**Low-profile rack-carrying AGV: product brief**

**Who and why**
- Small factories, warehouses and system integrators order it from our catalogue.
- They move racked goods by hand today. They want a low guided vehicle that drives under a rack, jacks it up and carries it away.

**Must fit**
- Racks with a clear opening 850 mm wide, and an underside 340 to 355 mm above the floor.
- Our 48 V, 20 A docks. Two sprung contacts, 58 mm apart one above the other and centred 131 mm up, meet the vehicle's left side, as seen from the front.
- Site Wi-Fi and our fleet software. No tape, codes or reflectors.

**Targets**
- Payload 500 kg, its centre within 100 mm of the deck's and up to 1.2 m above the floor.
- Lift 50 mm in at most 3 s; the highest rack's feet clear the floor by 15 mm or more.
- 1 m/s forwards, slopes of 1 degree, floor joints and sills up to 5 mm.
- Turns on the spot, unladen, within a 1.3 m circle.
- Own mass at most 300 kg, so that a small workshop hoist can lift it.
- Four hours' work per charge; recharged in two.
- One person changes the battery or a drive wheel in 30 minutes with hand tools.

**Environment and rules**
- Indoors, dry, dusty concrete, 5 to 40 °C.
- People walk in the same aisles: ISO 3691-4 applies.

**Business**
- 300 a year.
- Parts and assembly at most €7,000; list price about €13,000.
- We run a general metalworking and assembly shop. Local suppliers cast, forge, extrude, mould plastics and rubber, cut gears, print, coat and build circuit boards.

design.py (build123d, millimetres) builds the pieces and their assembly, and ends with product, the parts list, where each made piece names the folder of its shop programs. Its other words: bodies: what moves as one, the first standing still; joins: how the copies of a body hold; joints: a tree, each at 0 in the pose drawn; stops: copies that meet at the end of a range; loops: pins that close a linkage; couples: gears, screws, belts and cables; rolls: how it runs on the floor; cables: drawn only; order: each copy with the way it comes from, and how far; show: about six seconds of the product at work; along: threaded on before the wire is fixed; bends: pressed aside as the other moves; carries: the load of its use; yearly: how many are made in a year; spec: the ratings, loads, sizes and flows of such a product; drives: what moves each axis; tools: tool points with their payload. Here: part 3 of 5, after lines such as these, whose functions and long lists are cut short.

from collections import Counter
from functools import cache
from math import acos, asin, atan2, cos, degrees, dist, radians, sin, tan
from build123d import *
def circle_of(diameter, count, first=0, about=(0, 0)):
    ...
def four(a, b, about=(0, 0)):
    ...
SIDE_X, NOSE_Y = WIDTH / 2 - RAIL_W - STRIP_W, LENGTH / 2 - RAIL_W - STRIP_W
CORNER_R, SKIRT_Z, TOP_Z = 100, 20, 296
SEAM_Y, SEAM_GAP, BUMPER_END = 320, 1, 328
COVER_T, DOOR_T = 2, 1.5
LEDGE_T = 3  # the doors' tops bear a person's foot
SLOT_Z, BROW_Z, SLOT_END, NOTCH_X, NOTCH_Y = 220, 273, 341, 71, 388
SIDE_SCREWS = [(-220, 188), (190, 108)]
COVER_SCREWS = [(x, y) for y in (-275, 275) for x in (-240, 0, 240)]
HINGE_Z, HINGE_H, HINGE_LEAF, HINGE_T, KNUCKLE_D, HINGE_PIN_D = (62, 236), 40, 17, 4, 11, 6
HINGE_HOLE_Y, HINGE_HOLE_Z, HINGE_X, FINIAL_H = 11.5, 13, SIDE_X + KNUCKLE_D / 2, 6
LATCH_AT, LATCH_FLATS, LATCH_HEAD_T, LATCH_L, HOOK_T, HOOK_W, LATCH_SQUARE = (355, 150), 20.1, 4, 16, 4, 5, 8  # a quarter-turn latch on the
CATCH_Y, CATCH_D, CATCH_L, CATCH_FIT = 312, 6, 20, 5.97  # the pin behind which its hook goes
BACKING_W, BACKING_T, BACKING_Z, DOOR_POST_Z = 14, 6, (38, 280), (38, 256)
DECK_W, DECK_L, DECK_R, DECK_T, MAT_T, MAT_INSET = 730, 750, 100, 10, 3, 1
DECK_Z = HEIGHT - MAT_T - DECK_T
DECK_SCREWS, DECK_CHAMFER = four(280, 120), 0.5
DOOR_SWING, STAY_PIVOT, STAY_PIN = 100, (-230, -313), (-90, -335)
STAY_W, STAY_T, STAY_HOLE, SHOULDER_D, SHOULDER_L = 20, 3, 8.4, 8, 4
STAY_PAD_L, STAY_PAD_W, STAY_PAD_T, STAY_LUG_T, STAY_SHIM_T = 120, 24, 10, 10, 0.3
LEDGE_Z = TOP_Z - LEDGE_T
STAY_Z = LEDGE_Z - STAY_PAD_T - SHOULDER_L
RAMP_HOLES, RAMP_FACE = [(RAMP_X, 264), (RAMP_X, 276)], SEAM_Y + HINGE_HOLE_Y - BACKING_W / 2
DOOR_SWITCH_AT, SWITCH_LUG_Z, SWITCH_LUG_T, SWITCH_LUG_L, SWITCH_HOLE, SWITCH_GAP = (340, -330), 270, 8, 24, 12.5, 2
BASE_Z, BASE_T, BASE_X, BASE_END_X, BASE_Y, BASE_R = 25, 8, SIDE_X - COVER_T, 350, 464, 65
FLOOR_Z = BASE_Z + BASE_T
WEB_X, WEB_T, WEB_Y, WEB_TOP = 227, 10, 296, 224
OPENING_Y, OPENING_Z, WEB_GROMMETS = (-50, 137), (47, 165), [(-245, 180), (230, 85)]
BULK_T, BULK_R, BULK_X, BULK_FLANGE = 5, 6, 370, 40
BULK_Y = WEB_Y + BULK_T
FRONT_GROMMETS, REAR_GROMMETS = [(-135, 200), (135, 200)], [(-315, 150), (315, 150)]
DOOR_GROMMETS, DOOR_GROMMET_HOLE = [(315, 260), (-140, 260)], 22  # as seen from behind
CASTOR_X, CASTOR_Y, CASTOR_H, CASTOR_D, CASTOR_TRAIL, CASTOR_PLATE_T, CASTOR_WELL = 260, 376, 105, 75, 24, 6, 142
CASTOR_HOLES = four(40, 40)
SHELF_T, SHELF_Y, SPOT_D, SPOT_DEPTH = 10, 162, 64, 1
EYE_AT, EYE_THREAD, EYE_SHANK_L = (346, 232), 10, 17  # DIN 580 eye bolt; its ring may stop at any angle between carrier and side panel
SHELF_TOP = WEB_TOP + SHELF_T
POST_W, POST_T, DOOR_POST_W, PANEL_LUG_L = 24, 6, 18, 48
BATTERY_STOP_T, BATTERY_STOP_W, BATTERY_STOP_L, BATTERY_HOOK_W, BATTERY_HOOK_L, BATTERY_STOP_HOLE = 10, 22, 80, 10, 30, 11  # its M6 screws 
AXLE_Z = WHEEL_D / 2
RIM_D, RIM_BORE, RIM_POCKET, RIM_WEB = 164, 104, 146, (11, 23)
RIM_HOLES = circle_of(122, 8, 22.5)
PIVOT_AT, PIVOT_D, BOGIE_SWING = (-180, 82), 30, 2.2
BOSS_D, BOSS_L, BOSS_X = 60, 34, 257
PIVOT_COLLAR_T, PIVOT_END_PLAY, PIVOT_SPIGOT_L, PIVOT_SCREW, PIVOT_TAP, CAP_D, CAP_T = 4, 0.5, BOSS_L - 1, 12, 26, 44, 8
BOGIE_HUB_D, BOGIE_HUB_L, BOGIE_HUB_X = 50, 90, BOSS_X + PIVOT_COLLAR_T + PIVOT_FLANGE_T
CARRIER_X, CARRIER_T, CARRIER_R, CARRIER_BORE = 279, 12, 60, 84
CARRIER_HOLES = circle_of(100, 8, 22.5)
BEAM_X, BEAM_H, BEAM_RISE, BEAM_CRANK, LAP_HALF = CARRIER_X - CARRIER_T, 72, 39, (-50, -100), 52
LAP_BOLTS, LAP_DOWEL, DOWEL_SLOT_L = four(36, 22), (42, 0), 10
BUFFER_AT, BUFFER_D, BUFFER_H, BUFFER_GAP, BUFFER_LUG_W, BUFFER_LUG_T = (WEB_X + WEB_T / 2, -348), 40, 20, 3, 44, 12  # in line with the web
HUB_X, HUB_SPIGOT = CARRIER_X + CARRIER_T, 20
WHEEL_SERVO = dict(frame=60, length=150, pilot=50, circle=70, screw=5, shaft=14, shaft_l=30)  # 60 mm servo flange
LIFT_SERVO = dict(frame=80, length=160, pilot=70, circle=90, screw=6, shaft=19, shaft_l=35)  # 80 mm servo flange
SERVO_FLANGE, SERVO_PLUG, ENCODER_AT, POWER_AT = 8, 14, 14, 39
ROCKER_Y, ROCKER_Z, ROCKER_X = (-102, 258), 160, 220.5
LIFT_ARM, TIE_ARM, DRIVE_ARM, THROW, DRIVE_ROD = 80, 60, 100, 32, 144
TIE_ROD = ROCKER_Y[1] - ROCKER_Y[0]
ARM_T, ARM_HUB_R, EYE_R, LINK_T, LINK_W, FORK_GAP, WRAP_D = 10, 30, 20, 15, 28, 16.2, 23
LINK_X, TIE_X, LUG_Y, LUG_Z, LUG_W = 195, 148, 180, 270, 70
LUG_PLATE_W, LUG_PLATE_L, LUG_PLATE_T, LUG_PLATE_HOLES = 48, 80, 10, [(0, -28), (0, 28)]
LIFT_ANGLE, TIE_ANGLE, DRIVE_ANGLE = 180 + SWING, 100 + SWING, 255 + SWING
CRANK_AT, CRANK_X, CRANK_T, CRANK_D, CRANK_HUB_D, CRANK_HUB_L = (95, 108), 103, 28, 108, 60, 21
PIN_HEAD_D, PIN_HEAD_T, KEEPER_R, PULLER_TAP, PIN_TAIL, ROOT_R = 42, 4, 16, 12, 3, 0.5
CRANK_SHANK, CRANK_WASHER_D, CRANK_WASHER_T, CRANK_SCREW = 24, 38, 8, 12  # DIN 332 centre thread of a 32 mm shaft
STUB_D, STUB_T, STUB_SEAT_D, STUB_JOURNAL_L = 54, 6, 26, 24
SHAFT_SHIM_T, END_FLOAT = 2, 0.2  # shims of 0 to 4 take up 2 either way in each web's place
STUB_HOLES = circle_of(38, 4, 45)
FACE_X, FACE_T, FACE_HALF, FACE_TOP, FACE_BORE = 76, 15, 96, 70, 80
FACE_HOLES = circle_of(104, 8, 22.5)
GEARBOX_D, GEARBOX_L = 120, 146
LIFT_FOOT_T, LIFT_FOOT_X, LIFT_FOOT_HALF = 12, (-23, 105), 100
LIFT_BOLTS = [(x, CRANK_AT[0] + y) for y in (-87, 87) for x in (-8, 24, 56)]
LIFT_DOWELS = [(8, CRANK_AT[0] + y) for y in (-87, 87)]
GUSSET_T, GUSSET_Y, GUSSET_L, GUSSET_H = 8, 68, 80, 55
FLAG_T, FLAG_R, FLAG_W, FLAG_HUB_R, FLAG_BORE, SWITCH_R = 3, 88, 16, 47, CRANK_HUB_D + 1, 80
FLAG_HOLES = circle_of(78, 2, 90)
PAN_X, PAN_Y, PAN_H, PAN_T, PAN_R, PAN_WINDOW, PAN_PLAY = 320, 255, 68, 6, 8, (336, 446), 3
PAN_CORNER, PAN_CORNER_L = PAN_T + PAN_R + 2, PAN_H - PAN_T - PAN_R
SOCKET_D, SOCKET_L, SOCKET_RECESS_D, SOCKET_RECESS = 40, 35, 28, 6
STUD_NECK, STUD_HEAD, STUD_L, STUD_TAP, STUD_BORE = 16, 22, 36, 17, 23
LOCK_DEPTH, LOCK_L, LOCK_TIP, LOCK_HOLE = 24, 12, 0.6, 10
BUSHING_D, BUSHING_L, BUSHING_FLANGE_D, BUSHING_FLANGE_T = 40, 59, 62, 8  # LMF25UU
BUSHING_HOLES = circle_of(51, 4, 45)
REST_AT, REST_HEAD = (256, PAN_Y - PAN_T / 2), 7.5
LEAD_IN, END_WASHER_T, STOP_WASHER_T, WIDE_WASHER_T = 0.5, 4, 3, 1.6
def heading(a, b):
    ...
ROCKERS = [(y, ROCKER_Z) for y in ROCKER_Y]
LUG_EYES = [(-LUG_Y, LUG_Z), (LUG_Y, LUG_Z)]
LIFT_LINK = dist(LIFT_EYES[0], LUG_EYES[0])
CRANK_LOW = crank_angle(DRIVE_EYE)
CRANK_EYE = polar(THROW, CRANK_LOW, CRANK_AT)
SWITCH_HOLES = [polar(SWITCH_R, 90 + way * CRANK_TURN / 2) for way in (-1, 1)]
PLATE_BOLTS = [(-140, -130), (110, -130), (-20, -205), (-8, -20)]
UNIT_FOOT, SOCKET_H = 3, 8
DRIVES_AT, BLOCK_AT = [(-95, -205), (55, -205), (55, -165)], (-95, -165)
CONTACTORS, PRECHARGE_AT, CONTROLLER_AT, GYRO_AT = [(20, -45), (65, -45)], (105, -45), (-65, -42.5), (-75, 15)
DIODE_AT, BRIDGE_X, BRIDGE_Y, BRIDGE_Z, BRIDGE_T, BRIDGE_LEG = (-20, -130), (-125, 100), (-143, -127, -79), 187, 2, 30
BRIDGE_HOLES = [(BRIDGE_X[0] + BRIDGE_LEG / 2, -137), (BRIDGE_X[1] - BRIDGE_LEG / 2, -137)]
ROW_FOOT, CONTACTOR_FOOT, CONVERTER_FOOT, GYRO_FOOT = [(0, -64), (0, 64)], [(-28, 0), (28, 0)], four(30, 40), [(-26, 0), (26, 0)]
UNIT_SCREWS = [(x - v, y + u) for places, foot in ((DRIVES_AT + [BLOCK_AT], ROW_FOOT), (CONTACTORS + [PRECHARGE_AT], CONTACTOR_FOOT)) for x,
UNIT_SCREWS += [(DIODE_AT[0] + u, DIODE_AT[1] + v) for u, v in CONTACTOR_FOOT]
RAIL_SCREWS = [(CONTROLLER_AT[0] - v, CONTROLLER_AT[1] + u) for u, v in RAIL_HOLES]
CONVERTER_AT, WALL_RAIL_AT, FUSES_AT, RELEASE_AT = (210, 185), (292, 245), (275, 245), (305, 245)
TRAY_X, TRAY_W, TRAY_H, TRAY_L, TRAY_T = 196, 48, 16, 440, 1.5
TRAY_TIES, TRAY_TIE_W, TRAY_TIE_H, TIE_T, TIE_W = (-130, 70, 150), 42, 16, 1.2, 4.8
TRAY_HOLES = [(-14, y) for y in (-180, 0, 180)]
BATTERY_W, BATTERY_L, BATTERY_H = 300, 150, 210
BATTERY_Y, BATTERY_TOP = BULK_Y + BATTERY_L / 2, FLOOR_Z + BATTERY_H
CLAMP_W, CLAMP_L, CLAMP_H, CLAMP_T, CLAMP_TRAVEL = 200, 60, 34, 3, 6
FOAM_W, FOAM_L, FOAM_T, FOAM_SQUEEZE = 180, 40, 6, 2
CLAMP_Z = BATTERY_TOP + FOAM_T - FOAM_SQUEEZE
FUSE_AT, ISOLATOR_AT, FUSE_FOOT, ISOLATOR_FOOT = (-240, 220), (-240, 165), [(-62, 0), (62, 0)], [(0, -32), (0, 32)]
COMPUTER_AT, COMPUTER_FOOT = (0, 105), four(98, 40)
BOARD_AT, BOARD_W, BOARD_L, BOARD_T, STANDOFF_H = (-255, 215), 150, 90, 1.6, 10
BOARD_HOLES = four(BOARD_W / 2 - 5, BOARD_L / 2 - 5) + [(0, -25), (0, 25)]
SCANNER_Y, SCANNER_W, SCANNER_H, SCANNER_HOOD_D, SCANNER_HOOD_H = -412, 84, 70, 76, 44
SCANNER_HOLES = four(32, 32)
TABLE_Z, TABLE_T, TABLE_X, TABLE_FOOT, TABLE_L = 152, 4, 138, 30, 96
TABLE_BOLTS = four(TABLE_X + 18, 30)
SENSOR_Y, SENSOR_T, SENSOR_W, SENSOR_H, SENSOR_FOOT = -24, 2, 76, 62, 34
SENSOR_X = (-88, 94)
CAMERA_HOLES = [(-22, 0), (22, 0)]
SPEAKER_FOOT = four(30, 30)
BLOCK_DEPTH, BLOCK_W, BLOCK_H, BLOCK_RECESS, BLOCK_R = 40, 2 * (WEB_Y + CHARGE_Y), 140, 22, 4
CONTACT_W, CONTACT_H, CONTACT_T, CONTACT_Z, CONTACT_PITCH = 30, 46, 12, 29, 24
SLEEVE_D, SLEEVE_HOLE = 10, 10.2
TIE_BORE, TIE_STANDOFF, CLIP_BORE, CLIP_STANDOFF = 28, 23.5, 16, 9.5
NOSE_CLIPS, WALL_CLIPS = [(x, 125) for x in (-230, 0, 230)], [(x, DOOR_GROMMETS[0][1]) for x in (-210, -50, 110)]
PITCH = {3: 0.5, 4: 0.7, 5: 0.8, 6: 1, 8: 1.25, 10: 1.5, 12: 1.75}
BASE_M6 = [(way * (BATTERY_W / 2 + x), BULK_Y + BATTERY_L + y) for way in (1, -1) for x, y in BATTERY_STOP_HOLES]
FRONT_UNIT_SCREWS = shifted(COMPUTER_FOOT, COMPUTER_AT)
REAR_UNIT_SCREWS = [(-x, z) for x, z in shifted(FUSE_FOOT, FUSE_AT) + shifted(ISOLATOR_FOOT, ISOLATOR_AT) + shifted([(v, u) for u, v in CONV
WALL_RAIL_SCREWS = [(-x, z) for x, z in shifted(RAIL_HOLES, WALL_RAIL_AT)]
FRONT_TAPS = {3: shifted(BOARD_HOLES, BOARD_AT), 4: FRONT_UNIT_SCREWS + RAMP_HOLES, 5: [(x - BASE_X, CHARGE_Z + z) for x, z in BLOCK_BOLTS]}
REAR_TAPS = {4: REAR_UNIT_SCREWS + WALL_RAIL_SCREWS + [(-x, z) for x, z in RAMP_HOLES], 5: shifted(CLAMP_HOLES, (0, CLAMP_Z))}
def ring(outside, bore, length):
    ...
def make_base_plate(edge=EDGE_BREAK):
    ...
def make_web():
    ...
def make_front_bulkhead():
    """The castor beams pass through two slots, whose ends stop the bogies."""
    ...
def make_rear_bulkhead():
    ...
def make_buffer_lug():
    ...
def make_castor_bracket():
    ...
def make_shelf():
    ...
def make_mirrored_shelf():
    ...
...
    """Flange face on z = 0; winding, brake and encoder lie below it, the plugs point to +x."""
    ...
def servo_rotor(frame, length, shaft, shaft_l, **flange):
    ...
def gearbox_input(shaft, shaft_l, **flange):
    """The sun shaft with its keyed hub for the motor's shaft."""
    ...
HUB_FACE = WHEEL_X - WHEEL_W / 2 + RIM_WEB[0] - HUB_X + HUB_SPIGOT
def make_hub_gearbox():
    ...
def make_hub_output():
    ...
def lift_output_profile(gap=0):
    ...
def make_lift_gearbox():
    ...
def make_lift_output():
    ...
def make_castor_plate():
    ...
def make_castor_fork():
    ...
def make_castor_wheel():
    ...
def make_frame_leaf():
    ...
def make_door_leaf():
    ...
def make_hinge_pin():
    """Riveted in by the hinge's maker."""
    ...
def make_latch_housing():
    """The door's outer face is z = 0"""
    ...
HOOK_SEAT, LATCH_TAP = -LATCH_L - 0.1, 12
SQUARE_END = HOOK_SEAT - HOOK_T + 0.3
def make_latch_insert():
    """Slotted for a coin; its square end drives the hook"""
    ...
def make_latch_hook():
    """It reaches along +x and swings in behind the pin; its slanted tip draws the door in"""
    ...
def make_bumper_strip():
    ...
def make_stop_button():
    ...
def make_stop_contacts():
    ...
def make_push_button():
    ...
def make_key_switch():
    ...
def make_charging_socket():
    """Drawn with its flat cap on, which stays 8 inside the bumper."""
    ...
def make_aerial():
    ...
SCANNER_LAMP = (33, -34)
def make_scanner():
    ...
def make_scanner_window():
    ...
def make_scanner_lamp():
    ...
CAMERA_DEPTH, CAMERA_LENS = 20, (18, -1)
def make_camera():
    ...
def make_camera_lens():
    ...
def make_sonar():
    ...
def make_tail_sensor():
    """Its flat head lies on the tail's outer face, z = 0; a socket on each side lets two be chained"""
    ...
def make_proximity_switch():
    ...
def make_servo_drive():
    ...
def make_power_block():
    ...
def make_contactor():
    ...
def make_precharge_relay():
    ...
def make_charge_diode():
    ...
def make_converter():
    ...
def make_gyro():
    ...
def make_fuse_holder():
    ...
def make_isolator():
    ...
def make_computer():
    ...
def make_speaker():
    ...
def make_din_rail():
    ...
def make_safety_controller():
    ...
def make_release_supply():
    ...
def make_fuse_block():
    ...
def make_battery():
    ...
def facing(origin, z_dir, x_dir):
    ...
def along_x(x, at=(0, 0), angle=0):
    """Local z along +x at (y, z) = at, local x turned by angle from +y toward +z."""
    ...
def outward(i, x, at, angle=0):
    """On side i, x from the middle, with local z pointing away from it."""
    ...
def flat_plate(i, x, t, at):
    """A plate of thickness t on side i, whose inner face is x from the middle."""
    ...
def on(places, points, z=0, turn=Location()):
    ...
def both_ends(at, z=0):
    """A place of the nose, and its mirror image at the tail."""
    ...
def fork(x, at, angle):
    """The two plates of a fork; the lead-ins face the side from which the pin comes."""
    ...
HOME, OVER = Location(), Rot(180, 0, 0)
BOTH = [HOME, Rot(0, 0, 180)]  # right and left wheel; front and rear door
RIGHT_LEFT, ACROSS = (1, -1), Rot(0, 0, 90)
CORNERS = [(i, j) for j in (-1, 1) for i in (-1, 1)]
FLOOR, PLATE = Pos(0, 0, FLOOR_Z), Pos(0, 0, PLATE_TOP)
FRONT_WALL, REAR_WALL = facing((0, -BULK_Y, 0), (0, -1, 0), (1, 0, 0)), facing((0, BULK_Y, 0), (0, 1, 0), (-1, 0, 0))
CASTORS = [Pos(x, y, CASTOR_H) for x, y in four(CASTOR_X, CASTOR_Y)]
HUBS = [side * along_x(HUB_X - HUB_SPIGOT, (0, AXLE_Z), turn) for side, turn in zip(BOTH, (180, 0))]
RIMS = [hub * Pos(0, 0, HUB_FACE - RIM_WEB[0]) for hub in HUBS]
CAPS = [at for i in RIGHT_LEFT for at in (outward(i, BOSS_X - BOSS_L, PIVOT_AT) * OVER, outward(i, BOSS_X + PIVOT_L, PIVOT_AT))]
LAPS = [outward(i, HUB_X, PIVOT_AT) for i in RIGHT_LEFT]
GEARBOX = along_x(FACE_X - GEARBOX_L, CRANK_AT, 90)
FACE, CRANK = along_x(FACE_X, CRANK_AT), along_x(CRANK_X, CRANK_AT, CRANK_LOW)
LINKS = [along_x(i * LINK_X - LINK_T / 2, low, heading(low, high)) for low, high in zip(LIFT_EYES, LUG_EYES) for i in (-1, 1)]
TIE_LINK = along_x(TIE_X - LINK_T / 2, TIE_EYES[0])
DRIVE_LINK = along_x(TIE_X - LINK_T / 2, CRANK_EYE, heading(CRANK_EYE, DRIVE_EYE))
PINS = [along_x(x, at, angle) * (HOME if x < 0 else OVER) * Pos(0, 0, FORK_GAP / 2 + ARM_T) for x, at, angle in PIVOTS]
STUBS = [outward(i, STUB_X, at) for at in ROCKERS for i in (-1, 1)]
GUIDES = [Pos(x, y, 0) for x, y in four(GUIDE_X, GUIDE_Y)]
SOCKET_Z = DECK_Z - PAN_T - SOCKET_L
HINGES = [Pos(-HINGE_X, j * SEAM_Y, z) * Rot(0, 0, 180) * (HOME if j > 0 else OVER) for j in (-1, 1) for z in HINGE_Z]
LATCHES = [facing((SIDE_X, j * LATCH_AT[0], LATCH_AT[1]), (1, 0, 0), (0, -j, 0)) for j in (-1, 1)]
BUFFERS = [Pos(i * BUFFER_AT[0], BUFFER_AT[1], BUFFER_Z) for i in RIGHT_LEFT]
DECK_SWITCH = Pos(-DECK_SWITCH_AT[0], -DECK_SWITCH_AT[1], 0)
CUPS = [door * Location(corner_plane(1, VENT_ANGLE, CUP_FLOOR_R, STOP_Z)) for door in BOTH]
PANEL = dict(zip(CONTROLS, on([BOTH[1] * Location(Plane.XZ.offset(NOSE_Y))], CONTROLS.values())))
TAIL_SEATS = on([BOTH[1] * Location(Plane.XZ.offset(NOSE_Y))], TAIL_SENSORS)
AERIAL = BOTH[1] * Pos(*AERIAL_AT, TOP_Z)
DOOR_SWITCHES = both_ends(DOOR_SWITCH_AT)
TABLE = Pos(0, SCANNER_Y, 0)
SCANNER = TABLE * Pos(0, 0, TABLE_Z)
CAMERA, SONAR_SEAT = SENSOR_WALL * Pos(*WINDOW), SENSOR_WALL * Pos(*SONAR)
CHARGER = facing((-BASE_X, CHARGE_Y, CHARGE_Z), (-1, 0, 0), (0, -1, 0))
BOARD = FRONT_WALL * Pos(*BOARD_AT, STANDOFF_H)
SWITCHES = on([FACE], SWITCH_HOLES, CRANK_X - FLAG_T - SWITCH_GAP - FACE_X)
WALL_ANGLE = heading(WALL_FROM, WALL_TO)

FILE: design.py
STUD_SOCKETS = [Pos(x, y, SOCKET_Z) * Rot(0, 0, 0 if x > 0 else 180) for x, y in DECK_SCREWS]
BLOCK_SEATS = [facing((x, BLOCK_W - WEB_Y, z), (0, 1, 0), (1, 0, 0)) for x, z in FRONT_TAPS[5]]
CLAMP_SEATS = on([REAR_WALL], REAR_TAPS[5], CLAMP_T)
DOOR_TIE = (DOOR_T + TIE_STANDOFF - SIDE_X, -360, 176)
FRAME_TIE = (DOOR_TIE[0], -BULK_Y - TIE_STANDOFF, 215)


def on_rear_wall(at):
    return REAR_WALL * Pos(-at[0], at[1])


PLACES = {
    "Base plate": [Pos(0, 0, BASE_Z)],
    "Web": [along_x(-WEB_X - WEB_T), along_x(WEB_X)],
    "Front bulkhead": [Pos(0, -BULK_Y, 0)],
    "Rear bulkhead": [BOTH[1] * Pos(0, -BULK_Y, 0)],
    "Castor bracket": CASTORS[2:],
    "Shelf": [side * Pos(0, 0, WEB_TOP) for side in BOTH[::-1]],
    "Mirrored shelf": [side * Pos(0, 0, WEB_TOP) for side in BOTH[::-1]],
    "Eye bolt": on([HOME], four(*EYE_AT), SHELF_TOP),
    "Panel post": [along_x(x, (SIDE_SCREWS[1][0], FLOOR_Z)) for x in (-BASE_X, BASE_X - POST_T)],
    "Panel lug": [along_x(x, (SIDE_SCREWS[0][0], WEB_TOP)) for x in (-BASE_X, BASE_X - POST_T)],
    "Door post": [Pos(i * (BASE_X - POST_T / 2), j * DOOR_POST_Y, 0) * Rot(0, 0, 0 if j > 0 else 180) * along_x(-POST_T / 2) for i, j in CORNERS],
    "Latch pin": [outward(1, BASE_X - CATCH_L, (j * CATCH_Y, LATCH_AT[1])) for j in (-1, 1)],
    "Stay lug": [at * end for at, end in zip(both_ends(STAY_PIVOT, STAY_Z - STAY_LUG_T), BOTH)],
    "Buffer lug": [at * Pos(0, 0, BUFFER_H) for at in BUFFERS],
    "Bogie buffer": BUFFERS,
    "Buffer screw": [at * Pos(0, 0, BUFFER_H + BUFFER_LUG_T) for at in BUFFERS],
    "Pivot boss": [outward(i, BOSS_X, PIVOT_AT) for i in RIGHT_LEFT],
    "Battery stop": [Pos(i * BATTERY_W / 2, BULK_Y + BATTERY_L, FLOOR_Z + BATTERY_STOP_T / 2) * Rot(0, 0 if i > 0 else 180, 0) for i in RIGHT_LEFT],
    "Stop washer": on([FLOOR], BASE_M6, BATTERY_STOP_T),
    "Stop screw": on([FLOOR], BASE_M6, BATTERY_STOP_T + STOP_WASHER_T),
    "Dowel": on([outward(i, CARRIER_X - 6, PIVOT_AT) for i in RIGHT_LEFT], [LAP_DOWEL]) + on([HOME], LIFT_DOWELS, BASE_Z),
    "Castor plate": CASTORS,
    "Castor fork": CASTORS,
    "Castor wheel": [at * along_x(0, (CASTOR_TRAIL, CASTOR_D / 2 - CASTOR_H)) for at in CASTORS],
    "Castor screw": on(CASTORS, CASTOR_HOLES, -CASTOR_PLATE_T, OVER),
    "Castor beam": [flat_plate(i, BEAM_X, CARRIER_T, PIVOT_AT) for i in RIGHT_LEFT],
    "Castor pad": [CASTORS[1], CASTORS[0]],
    "Pivot pin": [outward(i, BOSS_X, PIVOT_AT) for i in RIGHT_LEFT],
    "Pivot cap": CAPS,
    "Pivot screw": [at * Pos(0, 0, CAP_T) for at in CAPS],
    "Lap washer": on(LAPS, LAP_BOLTS),
    "Lap screw": on(LAPS, LAP_BOLTS, 2),
    "Wheel carrier": [flat_plate(i, CARRIER_X, CARRIER_T, (0, AXLE_Z)) for i in RIGHT_LEFT],
    "Bogie hub": [outward(i, BOGIE_HUB_X, PIVOT_AT) for i in RIGHT_LEFT],
    "Pivot bush": [outward(i, BOGIE_HUB_X, PIVOT_AT) * end for i in RIGHT_LEFT for end in (OVER, Pos(0, 0, BOGIE_HUB_L))],
    "Hub gearbox": HUBS,
    "Hub input": HUBS,
    "Hub output": HUBS,
    "Hub screw": on(HUBS, CARRIER_HOLES, HUB_SPIGOT - CARRIER_T, OVER),
    "Wheel motor": HUBS,
    "Wheel rotor": HUBS,
    "Wheel motor screw": on(HUBS, circle_of(WHEEL_SERVO["circle"], 4, 45), -SERVO_FLANGE, OVER),
    "Rim": RIMS,
    "Tyre": RIMS,
    "Rim screw": on(RIMS, RIM_HOLES, RIM_WEB[1]),
    "Lift foot": [FLOOR],
    "Lift face": [FACE],
    "Lift gusset": [Pos(FACE_X, CRANK_AT[0] + j * GUSSET_Y + GUSSET_T / 2, FLOOR_Z + LIFT_FOOT_T) * Location(Plane.XZ) for j in (-1, 1)],
    "Lift foot screw": on([FLOOR], LIFT_BOLTS, LIFT_FOOT_T),
    "Lift gearbox": [GEARBOX],
    "Lift input": [GEARBOX],
    "Lift output": [along_x(FACE_X - GEARBOX_L, CRANK_AT, CRANK_LOW)],
    "Gearbox screw": on([FACE], FACE_HOLES, FACE_T),
    "Lift motor": [GEARBOX],
    "Lift rotor": [GEARBOX],
    "Lift motor screw": on([GEARBOX], circle_of(LIFT_SERVO["circle"], 4, 45), -SERVO_FLANGE, OVER),
    "Crank": [CRANK],
    "Crank pin": [CRANK * Pos(THROW, 0, CRANK_T)],

    "Crank washer": [CRANK * Pos(0, 0, CRANK_T)],
    "Crank screw": [CRANK * Pos(0, 0, CRANK_T + CRANK_WASHER_T)],
    "Switch flag": [CRANK * Pos(0, 0, -FLAG_T)],
    "Flag screw": on([CRANK], FLAG_HOLES, -FLAG_T, OVER),
    "Lift switch": SWITCHES,
    "Switch nut": on([FACE], SWITCH_HOLES, 0, OVER),
    "Drive rod": [DRIVE_LINK],
    "Bearing ball": [along_x(TIE_X, CRANK_EYE)],
    "Bearing ring": [along_x(TIE_X, CRANK_EYE)],
    "Rocker tube": [along_x(-ROCKER_X, at) for at in ROCKERS],
    "Lift arm": [plate for at in ROCKERS for i in (-1, 1) for plate in fork(i * LINK_X, at, LIFT_ANGLE)],
    "Tie arm": fork(TIE_X, ROCKERS[0], TIE_ANGLE),
    "Drive lever": fork(TIE_X, ROCKERS[1], TIE_ANGLE),
    "Rocker bush": [outward(i, ROCKER_X, at) for at in ROCKERS for i in (-1, 1)],
    "Short shaft": STUBS,
    "Shaft shim": [at * Pos(0, 0, -SHAFT_SHIM_T) for at in STUBS],
    "Shaft screw": on(STUBS, STUB_HOLES, STUB_T),
    "Lift link": LINKS,
    "Tie rod": [TIE_LINK],
    "Link bush": on(LINKS, [(0, 0), (LIFT_LINK, 0)]) + on([TIE_LINK], [(0, 0), (TIE_ROD, 0)]) + on([DRIVE_LINK], [(DRIVE_ROD, 0)]),
    "Link pin": PINS,
    "Keeper screw": on(PINS, [(-KEEPER_R, 0)], PIN_HEAD_T),
    "Circlip": [CRANK * Pos(THROW, 0, CRANK_T + CRANK_PIN_GRIP + 0.05)],
    "Ball bushing": [at * Pos(0, 0, SHELF_TOP - SPOT_DEPTH) for at in GUIDES],
    "Bushing screw": on(GUIDES, BUSHING_HOLES, SHELF_TOP - SPOT_DEPTH + BUSHING_FLANGE_T),
    "Rest screw": on([HOME], four(*REST_AT), DECK_Z - PAN_H - REST_HEAD),
    "Rest nut": on([HOME], four(*REST_AT), WEB_TOP, OVER),
    "Deck switch": [DECK_SWITCH * Pos(0, 0, DECK_Z - PAN_H - SWITCH_GAP)],
    "Deck switch nut": [DECK_SWITCH * Pos(0, 0, WEB_TOP) * OVER],
    "Carrier pan": [Pos(0, 0, DECK_Z)],
    "Carrier lug": [Pos(i * LINK_X, *at) * Rot(0, 0, 0 if i < 0 else 180) * along_x(x) for at in LUG_EYES for i in (-1, 1) for x in (FORK_GAP / 2, -FORK_GAP / 2 - ARM_T)],
    "Lug plate": on([HOME], four(LINK_X, LUG_Y), DECK_Z - PAN_T - LUG_PLATE_T),
    "Lug screw": on([HOME], LUG_SCREWS, DECK_Z),
    "Pan corner": on([HOME], four(PAN_X - PAN_CORNER / 2, PAN_Y - PAN_CORNER / 2), DECK_Z - PAN_H),
    "Stud socket": STUD_SOCKETS,
    "Lock screw": [at * along_x(STUD_NECK / 2 + LOCK_TIP + LOCK_L, (0, LOCK_Z)) for at in STUD_SOCKETS],
    "Post socket": [at * Pos(0, 0, SOCKET_Z) for at in GUIDES],
    "Guide post": [at * Pos(0, 0, SOCKET_Z) for at in GUIDES],
    "Post washer": [at * Pos(0, 0, SOCKET_Z + SOCKET_L - SOCKET_RECESS) for at in GUIDES],
    "Post screw": [at * Pos(0, 0, SOCKET_Z + SOCKET_L - SOCKET_RECESS + END_WASHER_T) for at in GUIDES],
    "Deck": [Pos(0, 0, DECK_Z)],
    "Deck stud": on([HOME], DECK_SCREWS, DECK_Z),
    "Deck screw": on([HOME], DECK_SCREWS, DECK_Z + DECK_T),
    "Deck mat": [Pos(0, 0, DECK_Z + DECK_T)],
    "Right panel": [HOME],
    "Left panel": [HOME],
    "Top cover": [end * Pos(0, 0, TOP_Z - COVER_T) for end in BOTH[::-1]],
    "Cover screw": on([HOME], COVER_SCREWS, TOP_Z),
    "Side screw": [outward(i, SIDE_X, at) for at in SIDE_SCREWS for i in (-1, 1)],
    "Hinge backing": [along_x(i * (SIDE_X - DOOR_T - BACKING_T / 2) - BACKING_T / 2, (j * (SEAM_Y + HINGE_HOLE_Y), 0)) for i, j in CORNERS],
    "Hinge shim": [at * along_x(-KNUCKLE_D / 2 - COVER_T, (SEAM_Y - SHIM_Y, 0)) for at in HINGES],
    "Frame leaf": HINGES,
    "Door leaf": HINGES,
    "Hinge pin": [Pos(-HINGE_X, j * SEAM_Y, z + HINGE_H / 2) for j in (-1, 1) for z in HINGE_Z],
    "Latch housing": LATCHES,
    "Latch insert": LATCHES,
    "Latch hook": LATCHES,
    "Latch screw": [at * Pos(0, 0, HOOK_SEAT - HOOK_T) * OVER for at in LATCHES],
    "Latch nut": [at * Pos(0, 0, -DOOR_T) * OVER for at in LATCHES],
    "Hinge screw": [at * along_x(HINGE_T - KNUCKLE_D / 2, (way * HINGE_HOLE_Y, z)) for way in (1, -1) for at in HINGES for z in (-HINGE_HOLE_Z, HINGE_HOLE_Z)],
    "Front skirt": [BOTH[0]],
    "Brow": [BOTH[0]],
    "Rear skirt": [BOTH[1]],
    "Door top": [BOTH[0] * Pos(0, 0, LEDGE_Z)],
    "Tail top": [BOTH[1] * Pos(0, 0, LEDGE_Z)],
    "Stay pad": both_ends(STAY_PIN, STAY_Z + SHOULDER_L),
    "Door stay": [at * Rot(0, 0, -j * heading(STAY_PIVOT, STAY_PIN)) for at, j in zip(both_ends(STAY_PIVOT, STAY_Z), (-1, 1))],
    "Stay screw": [at * OVER for at in both_ends(STAY_PIN, STAY_Z)] + both_ends(STAY_PIVOT, STAY_Z + SHOULDER_L),
    "Stay shim": both_ends(STAY_PIN, STAY_Z + STAY_T),
    "Stay spring": both_ends(STAY_PIN, STAY_Z + STAY_T + STAY_SHIM_T),
    "Door ramp": BOTH[:1],
    "Mirrored ramp": BOTH[1:],
    "Ramp screw": on([FRONT_WALL], RAMP_HOLES, RAMP_FACE - BULK_Y) + on([REAR_WALL], [(-x, z) for x, z in RAMP_HOLES], RAMP_FACE - BULK_Y),
    "Door switch": [at * Pos(0, 0, LEDGE_Z - SWITCH_GAP) for at in DOOR_SWITCHES],
    "Door switch nut": [at * Pos(0, 0, SWITCH_LUG_Z) * end for at in DOOR_SWITCHES for end in (Pos(0, 0, SWITCH_LUG_T), OVER)],
    "Tie mount": [*(at * facing((-TIE_STANDOFF, 0, 0), (1, 0, 0), (0, 1, 0)) for at in both_ends(DOOR_TIE, DOOR_TIE[2])),
                  *(at * end * facing((0, TIE_STANDOFF, 0), (0, -1, 0), (1, 0, 0)) for at, end in zip(both_ends(FRAME_TIE, FRAME_TIE[2]), BOTH))],
    "Lead clip": [*(facing((x, DOOR_T - NOSE_Y, z), (0, 1, 0), (0, 0, 1)) for x, z in NOSE_CLIPS), *(facing((x, WEB_Y, z), (0, -1, 0), (0, 0, 1)) for x, z in WALL_CLIPS)],
    "Slot floor": [Pos(0, 0, SLOT_Z) * Rot(0, 180, 0), Pos(0, 0, SLOT_Z - DOOR_T)],
    "Slot wall": [Pos(0, 0, (SLOT_Z + BROW_Z) / 2) * Rot(0, turn, 0) * Pos(*WALL_FROM) * Rot(0, 0, WALL_ANGLE) * Location(Plane.XZ) for turn in (180, 0)],
    "Slot roof": [Pos(0, 0, BROW_Z)],
    "Cup ring": CUPS,
    "Cup floor": [at * Pos(0, 0, -DOOR_T) for at in CUPS],
    "Bumper rail": BOTH,
    "Bumper strip": BOTH,
    "Lead bush": [door * along_x(SIDE_X - DOOR_T, LEAD_AT) * OVER for door in BOTH],
    "Stop button": CUPS,
    "Stop contacts": [at * Pos(0, 0, -DOOR_T) * OVER for at in CUPS],
    "Push button": [at for use, at in PANEL.items() if use.endswith("button")],
    "Key switch": [PANEL["key switch"]],
    "Charging socket": [PANEL["charging socket"]],
    "Button nut": [at * Pos(0, 0, -DOOR_T) * OVER for at in PANEL.values()],
    "Aerial": [AERIAL],
    "Aerial nut": [AERIAL * Pos(0, 0, -LEDGE_T) * OVER],
    "Tail sensor": TAIL_SEATS,
    "Tail sensor nut": [at * Pos(0, 0, -DOOR_T) * OVER for at in TAIL_SEATS],
    "Scanner table": [TABLE],
    "Table screw": on([TABLE], TABLE_BOLTS, FLOOR_Z + TABLE_T),
    "Scanner": [SCANNER],
    "Scanner window": [SCANNER * Pos(0, 0, SCANNER_H)],
    "Scanner lamp": [SCANNER * Pos(*SCANNER_LAMP, SCANNER_H)],
    "Scanner screw": on([SCANNER], SCANNER_HOLES, -TABLE_T, OVER),
    "Camera bracket": [SCANNER * Pos(SENSOR_X[0], SENSOR_Y)],
    "Sonar bracket": [SCANNER * Pos(SENSOR_X[1], SENSOR_Y)],
    "Bracket screw": on([SCANNER], TABLE_TAPS, SENSOR_T),
    "Camera": [CAMERA],
    "Camera lens": [CAMERA * Pos(*CAMERA_LENS, CAMERA_DEPTH)],
    "Camera screw": on([CAMERA], CAMERA_HOLES, -SENSOR_T, OVER),
    "Sonar": [SONAR_SEAT],
    "Sonar nut": [SONAR_SEAT, SONAR_SEAT * Pos(0, 0, -SENSOR_T) * OVER],
    "Speaker": [TABLE * FLOOR],
    "Speaker screw": on([TABLE * FLOOR], SPEAKER_FOOT, UNIT_FOOT),
    "Computer": [FRONT_WALL * Pos(*COMPUTER_AT)],
    "Fuse holder": [on_rear_wall(FUSE_AT)],
    "Isolator": [on_rear_wall(ISOLATOR_AT)],
    "Wall screw": on([FRONT_WALL], FRONT_UNIT_SCREWS, UNIT_FOOT) + on([REAR_WALL], REAR_UNIT_SCREWS, UNIT_FOOT),
    "Standoff": on([BOARD], BOARD_HOLES, -STANDOFF_H),
    "IO board": [BOARD],
    "Board screw": on([BOARD], BOARD_HOLES, BOARD_T),
    "Grommet": on([FRONT_WALL], FRONT_GROMMETS, -BULK_T) + on([REAR_WALL], REAR_GROMMETS, -BULK_T),
    "Door grommet": on([REAR_WALL], DOOR_GROMMETS, -BULK_T),
    "Web grommet": on([along_x(-WEB_X - WEB_T), along_x(WEB_X)], WEB_GROMMETS),
    "Electrical plate": [FLOOR],
    "Plate screw": on([PLATE], PLATE_BOLTS),
    "Servo drive": on([PLATE], DRIVES_AT, turn=ACROSS),
    "Power block": on([PLATE], [BLOCK_AT], turn=ACROSS),
    "Contactor": on([PLATE], CONTACTORS, turn=ACROSS),
    "Precharge relay": on([PLATE], [PRECHARGE_AT], turn=ACROSS),
    "Charge diode": on([PLATE], [DIODE_AT]),
    "Converter": [on_rear_wall(CONVERTER_AT) * ACROSS],
    "Gyro": [FLOOR * Pos(*GYRO_AT)],
    "Unit screw": on([PLATE], UNIT_SCREWS, UNIT_FOOT) + on([FLOOR * Pos(*GYRO_AT)], GYRO_FOOT, UNIT_FOOT),
    "DIN rail": [PLATE * Pos(*CONTROLLER_AT) * ACROSS, on_rear_wall(WALL_RAIL_AT)],
    "Rail screw": on([PLATE], RAIL_SCREWS, 1) + on([REAR_WALL], WALL_RAIL_SCREWS, 1),
    "Safety controller": on([PLATE], [CONTROLLER_AT], turn=ACROSS),
    "Fuse block": [on_rear_wall(FUSES_AT)],
    "Release supply": [on_rear_wall(RELEASE_AT)],
    "Cable tray": [side * Pos(TRAY_X, 0, FLOOR_Z) for side in BOTH],
    "Tray screw": on([side * Pos(TRAY_X, 0, FLOOR_Z) for side in BOTH], TRAY_HOLES, TRAY_T),
    "Tray tie": on([FLOOR], [(i * TRAY_X, y) for i in RIGHT_LEFT for y in TRAY_TIES], TRAY_T),
    "Cable bridge": [HOME],
    "Bridge screw": on([PLATE], BRIDGE_HOLES, BRIDGE_T),
    "Battery": [Pos(0, BATTERY_Y, FLOOR_Z)],
    "Battery clamp": [Pos(0, BULK_Y, CLAMP_Z)],
    "Battery pad": [Pos(0, BULK_Y + CLAMP_L - FOAM_L / 2 - 4, CLAMP_Z - FOAM_T)],
    "Clamp washer": CLAMP_SEATS,
    "Clamp screw": [at * Pos(0, 0, 1) for at in CLAMP_SEATS],
    "Charging block": [CHARGER],
    "Block washer": BLOCK_SEATS,
    "Block screw": [at * Pos(0, 0, 1) for at in BLOCK_SEATS],
    "Charging contact": [CHARGER * Pos(0, way * CONTACT_Z, -BLOCK_RECESS) for way in (-1, 1)],
    "Contact sleeve": on([CHARGER], BLOCK_HOLES, -BLOCK_DEPTH),
    "Contact washer": on([CHARGER], BLOCK_HOLES, -BLOCK_DEPTH, OVER),
    "Contact screw": on([CHARGER], BLOCK_HOLES, -BLOCK_DEPTH - WIDE_WASHER_T, OVER),
}


def copies(name, piece):
    return [at * piece for at in PLACES[name]]


# ---------------------------------------------------------------- assembly and product
if __name__ == "__main__":
    assembly = Compound(children=[
        *copies("Base plate", make_base_plate()),  # Base plate
        *copies("Web", make_web()),  # Web
        *copies("Front bulkhead", make_front_bulkhead()),  # Front bulkhead
        *copies("Rear bulkhead", make_rear_bulkhead()),  # Rear bulkhead
        *copies("Castor bracket", make_castor_bracket()),  # Castor bracket
        *copies("Shelf", make_shelf()),  # Shelf
        *copies("Mirrored shelf", make_mirrored_shelf()),  # Mirrored shelf
        *copies("Eye bolt", make_eye_bolt()),  # Eye bolt
        *copies("Panel post", make_panel_post()),  # Panel post
        *copies("Panel lug", make_panel_lug()),  # Panel lug
        *copies("Door post", make_door_post()),  # Door post
        *copies("Latch pin", make_latch_pin()),  # Latch pin
        *copies("Stay lug", make_stay_lug()),  # Stay lug
        *copies("Buffer lug", make_buffer_lug()),  # Buffer lug
        *copies("Bogie buffer", make_bogie_buffer()),  # Bogie buffer
        *copies("Buffer screw", cap_screw(8, 20)),  # Buffer screw
        *copies("Pivot boss", make_pivot_boss()),  # Pivot boss
        *copies("Battery stop", make_battery_stop()),  # Battery stop
        *copies("Stop washer", ring(17, 6.4, STOP_WASHER_T)),  # Stop washer
        *copies("Stop screw", cap_screw(6, 20)),  # Stop screw
        *copies("Dowel", make_dowel()),  # Dowel
        *copies("Castor plate", make_castor_plate()),  # Castor plate
        *copies("Castor fork", make_castor_fork()),  # Castor fork
        *copies("Castor wheel", make_castor_wheel()),  # Castor wheel
        *copies("Castor screw", cap_screw(8, 16)),  # Castor screw
        *copies("Castor beam", make_castor_beam()),  # Castor beam
        *copies("Castor pad", make_castor_pad()),  # Castor pad
        *copies("Pivot pin", make_pivot_pin()),  # Pivot pin
        *copies("Pivot cap", make_pivot_cap()),  # Pivot cap
        *copies("Pivot screw", sunk_screw(12, 30)),  # Pivot screw
        *copies("Lap washer", ring(20, 10.5, 2)),  # Lap washer
        *copies("Lap screw", cap_screw(10, 25)),  # Lap screw
        *copies("Wheel carrier", make_wheel_carrier()),  # Wheel carrier
        *copies("Bogie hub", make_bogie_hub()),  # Bogie hub
        *copies("Pivot bush", make_pivot_bush()),  # Pivot bush
        *copies("Hub gearbox", make_hub_gearbox()),  # Hub gearbox
        *copies("Hub input", gearbox_input(**WHEEL_SERVO)),  # Hub input
        *copies("Hub output", make_hub_output()),  # Hub output
        *copies("Hub screw", cap_screw(6, 20)),  # Hub screw
        *copies("Wheel motor", servo_case(**WHEEL_SERVO)),  # Wheel motor
        *copies("Wheel rotor", servo_rotor(**WHEEL_SERVO)),  # Wheel rotor
        *copies("Wheel motor screw", cap_screw(5, 16)),  # Wheel motor screw
        *copies("Rim", make_rim()),  # Rim
        *copies("Tyre", make_tyre()),  # Tyre
        *copies("Rim screw", cap_screw(6, 20)),  # Rim screw
        *copies("Lift foot", make_lift_foot()),  # Lift foot
        *copies("Lift face", make_lift_face()),  # Lift face
        *copies("Lift gusset", make_lift_gusset()),  # Lift gusset
        *copies("Lift foot screw", cap_screw(8, 20)),  # Lift foot screw
        *copies("Lift gearbox", make_lift_gearbox()),  # Lift gearbox
        *copies("Lift input", gearbox_input(**LIFT_SERVO)),  # Lift input
        *copies("Lift output", make_lift_output()),  # Lift output
        *copies("Gearbox screw", sunk_screw(8, 30)),  # Gearbox screw
        *copies("Lift motor", servo_case(**LIFT_SERVO)),  # Lift motor
        *copies("Lift rotor", servo_rotor(**LIFT_SERVO)),  # Lift rotor
        *copies("Lift motor screw", cap_screw(6, 20)),  # Lift motor screw
        *copies("Crank", make_crank()),  # Crank
        *copies("Crank pin", make_crank_pin()),  # Crank pin
        *copies("Crank washer", make_crank_washer()),  # Crank washer
        *copies("Crank screw", sunk_screw(12, 30)),  # Crank screw
        *copies("Switch flag", make_switch_flag()),  # Switch flag
        *copies("Flag screw", button_screw(5, 10)),  # Flag screw
        *copies("Lift switch", make_proximity_switch()),  # Lift switch
        *copies("Switch nut", nut(12, 18, 6)),  # Switch nut
        *copies("Drive rod", make_drive_rod()),  # Drive rod
        *copies("Bearing ball", make_bearing_ball()),  # Bearing ball
        *copies("Bearing ring", make_bearing_ring()),  # Bearing ring
        *copies("Rocker tube", make_rocker_tube()),  # Rocker tube
        *copies("Lift arm", make_lift_arm()),  # Lift arm
        *copies("Tie arm", make_tie_arm()),  # Tie arm
        *copies("Drive lever", make_drive_lever()),  # Drive lever
        *copies("Rocker bush", make_rocker_bush()),  # Rocker bush
        *copies("Short shaft", make_short_shaft()),  # Short shaft
        *copies("Shaft shim", make_shaft_shim()),  # Shaft shim
        *copies("Shaft screw", sunk_screw(5, 16)),  # Shaft screw
        *copies("Lift link", make_lift_link()),  # Lift link
        *copies("Tie rod", make_tie_rod()),  # Tie rod
        *copies("Link bush", make_wrapped_bush()),  # Link bush
        *copies("Link pin", make_link_pin()),  # Link pin
        *copies("Keeper screw", cap_screw(5, 12)),  # Keeper screw
        *copies("Circlip", make_circlip()),  # Circlip
        *copies("Ball bushing", make_ball_bushing()),  # Ball bushing
        *copies("Bushing screw", cap_screw(5, 16)),  # Bushing screw
        *copies("Rest screw", make_rest_screw()),  # Rest screw
        *copies("Rest nut", nut(12, 18, 10.8)),  # Rest nut
        *copies("Deck switch", make_proximity_switch()),  # Deck switch
        *copies("Deck switch nut", nut(12, 17, 4)),  # Deck switch nut
        *copies("Carrier pan", make_carrier_pan()),  # Carrier pan
        *copies("Carrier lug", make_carrier_lug()),  # Carrier lug
        *copies("Lug plate", make_lug_plate()),  # Lug plate
        *copies("Lug screw", sunk_screw(6, 16)),  # Lug screw
        *copies("Pan corner", make_pan_corner()),  # Pan corner
        *copies("Stud socket", make_stud_socket()),  # Stud socket
        *copies("Lock screw", make_lock_screw()),  # Lock screw
        *copies("Post socket", make_post_socket()),  # Post socket
        *copies("Guide post", make_guide_post()),  # Guide post
        *copies("Post washer", ring(23, 8.4, END_WASHER_T)),  # Post washer
        *copies("Post screw", button_screw(8, 20)),  # Post screw
        *copies("Deck", make_deck()),  # Deck
        *copies("Deck stud", make_deck_stud()),  # Deck stud
        *copies("Deck screw", sunk_screw(8, 25)),  # Deck screw
        *copies("Deck mat", make_deck_mat()),  # Deck mat
        *copies("Right panel", make_right_panel()),  # Right panel
        *copies("Left panel", make_left_panel()),  # Left panel
        *copies("Top cover", make_top_cover()),  # Top cover
        *copies("Cover screw", button_screw(5, 8)),  # Cover screw
        *copies("Side screw", cap_screw(6, 8)),  # Side screw
        *copies("Hinge backing", make_hinge_backing()),  # Hinge backing
        *copies("Hinge shim", make_hinge_shim()),  # Hinge shim
        *copies("Frame leaf", make_frame_leaf()),  # Frame leaf
        *copies("Door leaf", make_door_leaf()),  # Door leaf
        *copies("Hinge pin", make_hinge_pin()),  # Hinge pin
        *copies("Latch housing", make_latch_housing()),  # Latch housing
        *copies("Latch insert", make_latch_insert()),  # Latch insert
        *copies("Latch hook", make_latch_hook()),  # Latch hook
        *copies("Latch screw", button_screw(6, 10)),  # Latch screw
        *copies("Latch nut", nut(22, 27, 5)),  # Latch nut
        *copies("Hinge screw", button_screw(4, 12)),  # Hinge screw
        *copies("Front skirt", make_front_skirt()),  # Front skirt
        *copies("Brow", make_brow()),  # Brow
        *copies("Rear skirt", make_rear_skirt()),  # Rear skirt
        *copies("Door top", make_door_top()),  # Door top
        *copies("Tail top", make_tail_top()),  # Tail top
        *copies("Stay pad", make_stay_pad()),  # Stay pad
        *copies("Door stay", make_door_stay()),  # Door stay
        *copies("Stay screw", make_stay_screw()),  # Stay screw
        *copies("Stay shim", ring(16, 8.2, STAY_SHIM_T)),  # Stay shim
        *copies("Stay spring", ring(16, 8.4, 0.5)),  # Stay spring
        *copies("Door ramp", make_door_ramp()),  # Door ramp
        *copies("Mirrored ramp", make_mirrored_ramp()),  # Mirrored ramp
        *copies("Ramp screw", cap_screw(4, 30)),  # Ramp screw
        *copies("Door switch", make_proximity_switch()),  # Door switch
        *copies("Door switch nut", nut(12, 17, 4)),  # Door switch nut
        *copies("Tie mount", tie_mount(TIE_BORE, TIE_STANDOFF)),  # Tie mount
        *copies("Lead clip", tie_mount(CLIP_BORE, CLIP_STANDOFF)),  # Lead clip
        *copies("Slot floor", make_slot_floor()),  # Slot floor
        *copies("Slot wall", make_slot_wall()),  # Slot wall
        *copies("Slot roof", make_slot_roof()),  # Slot roof
        *copies("Cup ring", make_cup_ring()),  # Cup ring
        *copies("Cup floor", make_cup_floor()),  # Cup floor
        *copies("Bumper rail", make_bumper_rail()),  # Bumper rail
        *copies("Bumper strip", make_bumper_strip()),  # Bumper strip
        *copies("Lead bush", make_lead_bush()),  # Lead bush
        *copies("Stop button", make_stop_button()),  # Stop button
        *copies("Stop contacts", make_stop_contacts()),  # Stop contacts
        *copies("Push button", make_push_button()),  # Push button
        *copies("Key switch", make_key_switch()),  # Key switch
        *copies("Charging socket", make_charging_socket()),  # Charging socket
        *copies("Button nut", nut(22, 25, 4)),  # Button nut
        *copies("Aerial", make_aerial()),  # Aerial
        *copies("Aerial nut", nut(12, 17, 4)),  # Aerial nut
        *copies("Tail sensor", make_tail_sensor()),  # Tail sensor
        *copies("Tail sensor nut", nut(18, 24, 4)),  # Tail sensor nut
        *copies("Scanner table", make_scanner_table()),  # Scanner table
        *copies("Table screw", cap_screw(5, 10)),  # Table screw
        *copies("Scanner", make_scanner()),  # Scanner
        *copies("Scanner window", make_scanner_window()),  # Scanner window
        *copies("Scanner lamp", make_scanner_lamp()),  # Scanner lamp
        *copies("Scanner screw", cap_screw(5, 12)),  # Scanner screw
        *copies("Camera bracket", make_camera_bracket()),  # Camera bracket

        *copies("Sonar bracket", make_sonar_bracket()),  # Sonar bracket
        *copies("Bracket screw", cap_screw(4, 6)),  # Bracket screw
        *copies("Camera", make_camera()),  # Camera
        *copies("Camera lens", make_camera_lens()),  # Camera lens
        *copies("Camera screw", cap_screw(4, 10)),  # Camera screw
        *copies("Sonar", make_sonar()),  # Sonar
        *copies("Sonar nut", nut(18, 24, 4)),  # Sonar nut
        *copies("Speaker", make_speaker()),  # Speaker
        *copies("Speaker screw", cap_screw(4, 10)),  # Speaker screw
        *copies("Computer", make_computer()),  # Computer
        *copies("Fuse holder", make_fuse_holder()),  # Fuse holder
        *copies("Isolator", make_isolator()),  # Isolator
        *copies("Wall screw", cap_screw(4, 8)),  # Wall screw
        *copies("Standoff", make_standoff()),  # Standoff
        *copies("IO board", make_io_board()),  # IO board
        *copies("Board screw", cap_screw(3, 6)),  # Board screw
        *copies("Grommet", grommet(BULK_T)),  # Grommet
        *copies("Door grommet", grommet(BULK_T, DOOR_GROMMET_HOLE, 1)),  # Door grommet
        *copies("Web grommet", grommet(WEB_T)),  # Web grommet
        *copies("Electrical plate", make_electrical_plate()),  # Electrical plate
        *copies("Plate screw", cap_screw(5, 16)),  # Plate screw
        *copies("Servo drive", make_servo_drive()),  # Servo drive
        *copies("Power block", make_power_block()),  # Power block
        *copies("Contactor", make_contactor()),  # Contactor
        *copies("Precharge relay", make_precharge_relay()),  # Precharge relay
        *copies("Charge diode", make_charge_diode()),  # Charge diode
        *copies("Converter", make_converter()),  # Converter
        *copies("Gyro", make_gyro()),  # Gyro
        *copies("Unit screw", cap_screw(4, 10)),  # Unit screw
        *copies("DIN rail", make_din_rail()),  # DIN rail
        *copies("Rail screw", button_screw(4, 8)),  # Rail screw
        *copies("Safety controller", make_safety_controller()),  # Safety controller
        *copies("Fuse block", make_fuse_block()),  # Fuse block
        *copies("Release supply", make_release_supply()),  # Release supply
        *copies("Cable tray", make_cable_tray()),  # Cable tray
        *copies("Tray screw", button_screw(5, 8)),  # Tray screw
        *copies("Tray tie", make_tray_tie()),  # Tray tie
        *copies("Cable bridge", make_cable_bridge()),  # Cable bridge
        *copies("Bridge screw", cap_screw(4, 8)),  # Bridge screw
        *copies("Battery", make_battery()),  # Battery
        *copies("Battery clamp", make_battery_clamp()),  # Battery clamp
        *copies("Battery pad", make_battery_pad()),  # Battery pad
        *copies("Clamp washer", ring(10, 5.3, 1)),  # Clamp washer
        *copies("Clamp screw", cap_screw(5, 10)),  # Clamp screw
        *copies("Charging block", make_charging_block()),  # Charging block
        *copies("Block washer", ring(10, 5.3, 1)),  # Block washer
        *copies("Block screw", cap_screw(5, 60)),  # Block screw
        *copies("Charging contact", make_charging_contact()),  # Charging contact
        *copies("Contact sleeve", ring(SLEEVE_D, 6.4, BLOCK_DEPTH - BLOCK_RECESS)),  # Contact sleeve
        *copies("Contact washer", ring(18, 6.4, WIDE_WASHER_T)),  # Contact washer
        *copies("Contact screw", cap_screw(6, 30)),  # Contact screw
    ])

S235, C45, DC01, AL, SHAFTING = "mild steel S235", "steel C45", "steel DC01", "aluminium 6061-T6", "hardened shaft steel"
FRAME, WHITE, BLACK, ZINC, BLACKENED, BRIGHT = "dark grey paint", "#dcdcd8 paint", "black paint", "zinc steel", "blackened steel", "steel"
MADE = {
    "Base plate": (S235, FRAME), "Web": (S235, FRAME), "Front bulkhead": (S235, FRAME), "Rear bulkhead": (S235, FRAME), "Castor bracket": (S235, FRAME),
    "Shelf": (S235, FRAME), "Mirrored shelf": (S235, FRAME), "Panel post": (S235, FRAME), "Door post": (S235, FRAME), "Stay lug": (S235, FRAME), "Pivot boss": (S235, FRAME),
    "Battery stop": (S235, ZINC), "Wheel carrier": (S235, FRAME), "Bogie hub": (S235, FRAME), "Castor beam": (S235, FRAME), "Castor pad": (S235, FRAME),
    "Pivot pin": (C45, BRIGHT), "Pivot cap": (C45, BLACKENED), "Rim": (C45, BLACK), "Tyre": ("TPU", "orange plastic"), "Lift foot": (S235, FRAME), "Lift face": (S235, FRAME),
    "Lift gusset": (S235, FRAME), "Crank": (C45, BLACKENED), "Crank pin": (C45, BRIGHT), "Crank washer": (C45, BLACKENED), "Switch flag": (S235, ZINC),
    "Drive rod": (C45, BLACKENED), "Rocker tube": (S235, ZINC), "Lift arm": (S235, ZINC), "Tie arm": (S235, ZINC), "Drive lever": (S235, ZINC),
    "Short shaft": (C45, BRIGHT), "Lift link": (C45, BLACKENED), "Tie rod": (C45, BLACKENED), "Link pin": (C45, BRIGHT),
    "Carrier pan": (S235, FRAME), "Carrier lug": (S235, ZINC), "Lug plate": (S235, ZINC), "Pan corner": (S235, FRAME),
    "Stud socket": (S235, FRAME), "Post socket": (S235, FRAME), "Deck stud": (C45, BLACKENED), "Guide post": (SHAFTING, BRIGHT), "Deck": (AL, WHITE),
    "Deck mat": ("rubber NBR", "black rubber"), "Right panel": (DC01, WHITE), "Left panel": (DC01, WHITE), "Top cover": (DC01, WHITE), "Hinge shim": (DC01, WHITE),
    "Door stay": (S235, ZINC), "Stay pad": (S235, WHITE), "Hinge backing": (S235, WHITE), "Front skirt": (DC01, WHITE), "Brow": (DC01, WHITE), "Rear skirt": (DC01, WHITE),
    "Door top": (S235, WHITE), "Tail top": (S235, WHITE), "Door ramp": ("acetal (POM)", "black plastic"),
    "Slot floor": (DC01, WHITE), "Slot wall": (DC01, WHITE), "Slot roof": (DC01, WHITE), "Cup ring": (DC01, WHITE), "Cup floor": (DC01, WHITE),
    "Bumper rail": (S235, WHITE), "Scanner table": (S235, BLACK), "Camera bracket": (DC01, BLACK), "Sonar bracket": (DC01, BLACK), "IO board": ("FR4", "green plastic"),
    "Electrical plate": (AL, "aluminium"), "Cable tray": (DC01, ZINC), "Battery clamp": (S235, ZINC), "Charging block": ("acetal (POM)", "black plastic"),
    "Charging contact": ("copper", "copper"), "Panel lug": (S235, FRAME), "Buffer lug": (S235, FRAME), "Shaft shim": (DC01, ZINC), "Mirrored ramp": ("acetal (POM)", "black plastic"),
    "Cable bridge": (DC01, ZINC),
}
# The screws of the running gear, the lift, the deck and the door stays are set with medium thread locker
SCREWS = {
    "Castor screw": "ISO4762 M8x16", "Pivot screw": "ISO10642 M12x30", "Lap screw": "ISO4762 M10x25", "Hub screw": "ISO4762 M6x20", "Wheel motor screw": "ISO4762 M5x16",
    "Rim screw": "ISO4762 M6x20", "Lift foot screw": "ISO4762 M8x20", "Gearbox screw": "ISO10642 M8x30", "Lift motor screw": "ISO4762 M6x20",
    "Crank screw": "ISO10642 M12x30", "Flag screw": "ISO7380 M5x10", "Shaft screw": "ISO10642 M5x16", "Bushing screw": "ISO4762 M5x16", "Keeper screw": "ISO4762 M5x12",
    "Rest screw": "ISO4017 M12x30", "Lug screw": "ISO10642 M6x16", "Ramp screw": "ISO4762 M4x30",
    "Post screw": "ISO7380 M8x20", "Deck screw": "ISO10642 M8x25", "Cover screw": "ISO7380 M5x8", "Side screw": "ISO4762 M6x8", "Hinge screw": "ISO7380 M4x12",
    "Table screw": "ISO4762 M5x10", "Scanner screw": "ISO4762 M5x12", "Bracket screw": "ISO4762 M4x6", "Camera screw": "ISO4762 M4x10", "Speaker screw": "ISO4762 M4x10",
    "Wall screw": "ISO4762 M4x8", "Board screw": "ISO4762 M3x6", "Plate screw": "ISO4762 M5x16", "Unit screw": "ISO4762 M4x10", "Rail screw": "ISO7380 M4x8",
    "Tray screw": "ISO7380 M5x8", "Clamp screw": "ISO4762 M5x10", "Block screw": "ISO4762 M5x60", "Contact screw": "ISO4762 M6x30",
    "Buffer screw": "ISO4762 M8x20", "Stop screw": "ISO4762 M6x20", "Bridge screw": "ISO4762 M4x8", "Latch screw": "ISO7380 M6x10",
}


def tapped(points, d, z0, z1, pitch=None, male=False):
    return [{"male": male, "d": d, "pitch": pitch or PITCH[d], "from": [x, y, z0], "to": [x, y, z1]} for x, y in points]


def motor_taps(servo):
    return tapped(circle_of(servo["circle"], 4, 45), servo["screw"], 0, 14)


def bought(name, finish, grams=None, **more):
    return {"bought": name, "finish": finish, **({"grams": grams} if grams else {}), **more}


AXIS = [(0, 0)]
WHEEL_MOTOR = "servo motor 48 V 400 W 1.27 N m 3000 rpm, 60 mm frame, with spring-applied 24 V brake and absolute multi-turn safety encoder"
LIFT_MOTOR = "servo motor 48 V 750 W 2.39 N m 3000 rpm, 80 mm frame, with spring-applied 24 V brake and absolute multi-turn safety encoder"
HUB = "planetary hub gearbox 25:1, 90 N m, with taper roller bearings and lip seal"
REDUCER = "planetary gearbox 200:1, 120 mm, 260 N m, with taper roller bearings and lip seal"
CASTOR = "twin-wheel swivel castor 75 mm, 300 kg, with sealed ball bearings"
HINGE = "cast stainless steel butt hinge 40 x 34 x 4 with riveted 6 mm pin"
LATCH = "quarter-turn latch 22 mm with slotted insert, detents at both ends and 43 mm hook cam"
LIDAR = "safety laser scanner 24 V 7 W with switchable fields and navigation data"
TOF = "depth camera 5 V 3 W, USB"
GE20 = "maintenance-free spherical plain bearing GE20C"
BOUGHT = {
    "Dowel": {"bought": "ISO2338 8x16"}, "Lap washer": {"bought": "ISO7089 M10"}, "Block washer": {"bought": "ISO7089 M5"}, "Lock screw": {"bought": "ISO4026 M8x12"},
    "Rest nut": {"bought": "ISO4032 M12"}, "Stay spring": {"bought": "DIN137 M8"}, "Stay shim": bought("shim washer DIN 988 8 x 16 x 0.3", BRIGHT),
    "Eye bolt": bought("lifting eye bolt DIN 580 M10, 230 kg", ZINC, 110, threads=tapped(AXIS, EYE_THREAD, 0, -EYE_SHANK_L, male=True)),
    "Stay screw": bought("shoulder screw DIN 923 M6 x 4", ZINC, threads=tapped(AXIS, 6, -SHOULDER_L, -SHOULDER_L - 9, male=True)),
    "Contact sleeve": bought("brass spacer 6.4 x 10 x 18", "brass", material="brass C360"),
    "Tie mount": bought("self-adhesive cable tie mount 20 x 20 with tie", "black plastic", material="PA6"),
    "Battery pad": bought("self-adhesive EPDM foam pad 180 x 40 x 6", "black rubber", material="foam"),
    "Door grommet": bought("rubber grommet 16 x 22 x 5", "black rubber", material="rubber EPDM"),
    "Lead clip": bought("self-adhesive cable clip 20 x 20 for 16 mm", "black plastic", material="PA6"),
    "Tray tie": bought("self-adhesive cable tie mount 20 x 20 with 150 mm tie", "black plastic", material="PA6"),
    "Bogie buffer": bought("rubber buffer 40 x 20, 70 Shore A, 700 N/mm, with M8 female thread in a bonded steel plate", "black rubber", 55, material="rubber NR", threads=tapped(AXIS, 8, BUFFER_H, BUFFER_H - 10)),
    "Latch pin": {"bought": "ISO2338 6x20"}, "Clamp washer": {"bought": "ISO7089 M5"}, "Stop washer": bought("heavy washer DIN 6340 6.4 x 17 x 3", ZINC),
    "Web grommet": bought("rubber grommet 48 x 54 x 10", "black rubber", material="rubber EPDM"),
    "Castor plate": bought(CASTOR, ZINC, 750), "Castor fork": bought(CASTOR, ZINC, 750), "Castor wheel": bought(CASTOR, "dark grey plastic", 600),
    "Pivot bush": bought("flanged sintered bronze bush ISO 2795 30 x 38 x 30", "bronze", material="sintered bronze"),
    "Rocker bush": bought("flanged solid bronze bush with graphite plugs ISO 4379 20 x 26 x 20", "bronze", material="phosphor bronze"),
    "Link bush": bought("wrapped bronze bush with PTFE lining 20 x 23 x 15", "bronze", material="phosphor bronze"),
    "Post washer": bought("heavy washer DIN 6340 8.4 x 23 x 4", ZINC),
    "Contact washer": bought("large washer ISO 7093 6.4 x 18 x 1.6", ZINC),
    "Lead bush": bought("rubber sleeve grommet 3.5 x 6 x 9", "black rubber", material="rubber EPDM"),
    "Hub gearbox": bought(HUB, BLACK, 1700, threads=motor_taps(WHEEL_SERVO) + tapped(CARRIER_HOLES, 6, HUB_SPIGOT, HUB_SPIGOT + 12)),
    "Hub input": bought(HUB, BRIGHT, 180), "Hub output": bought(HUB, BLACK, 2300, threads=tapped(RIM_HOLES, 6, HUB_FACE, HUB_FACE - 12)),
    "Wheel motor": bought(WHEEL_MOTOR, BLACK, 1450), "Wheel rotor": bought(WHEEL_MOTOR, BRIGHT, 450),
    "Lift gearbox": bought(REDUCER, "aluminium", 6200, threads=motor_taps(LIFT_SERVO) + tapped(FACE_HOLES, 8, GEARBOX_L, GEARBOX_L - 18)),
    "Lift input": bought(REDUCER, BRIGHT, 280), "Lift output": bought(REDUCER, BRIGHT, 3000, threads=tapped(AXIS, CRANK_SCREW, lift_output_profile()[-1][1], lift_output_profile()[-1][1] - 28)),
    "Lift motor": bought(LIFT_MOTOR, BLACK, 2700), "Lift rotor": bought(LIFT_MOTOR, BRIGHT, 900),
    "Lift switch": bought("inductive proximity switch M12 x 1, 24 V, 4 mm", "nickel", 30, threads=tapped(AXIS, 12, 0, -40, 1, True)),
    "Switch nut": {"bought": "ISO4035 M12x1"},
    "Bearing ball": bought(GE20, BRIGHT, 32), "Bearing ring": bought(GE20, BLACKENED, 34),
    "Circlip": bought("circlip DIN 471 20 x 1.2", BLACKENED, material="spring steel", flexible=True),
    "Ball bushing": bought("self-aligning flanged linear ball bearing, LMF25UU sizes", BRIGHT, 340),
    "Frame leaf": bought(HINGE, "stainless steel", 28, material="stainless steel 316"), "Door leaf": bought(HINGE, "stainless steel", 25, material="stainless steel 316"),
    "Hinge pin": bought(HINGE, "stainless steel", 11, material="stainless steel 304"),
    "Latch housing": bought(LATCH, "chrome", 32, threads=tapped(AXIS, 22, 0, -LATCH_L, 1.5, True)), "Latch hook": bought(LATCH, ZINC, 26),
    "Latch insert": bought(LATCH, "chrome", 18, threads=tapped(AXIS, 6, SQUARE_END, SQUARE_END + LATCH_TAP)),
    "Latch nut": bought("latch nut M22 x 1.5", ZINC, 8, threads=tapped(AXIS, 22, 0, 5, 1.5)),
    "Deck switch": bought("fail-safe inductive switch M12 x 1, 24 V, two OSSD outputs", "nickel", 30, threads=tapped(AXIS, 12, 0, -40, 1, True)),
    "Deck switch nut": bought("sensor nut M12 x 1", "nickel", 4, threads=tapped(AXIS, 12, 0, 4, 1)),
    "Tail sensor": bought("safety ultrasonic sensor M18 x 1, 24 V 1 W, PL d, wide lobe, two OSSD outputs that can be chained", "black plastic", 35, threads=tapped(AXIS, 18, 0, -8, 1, True)),
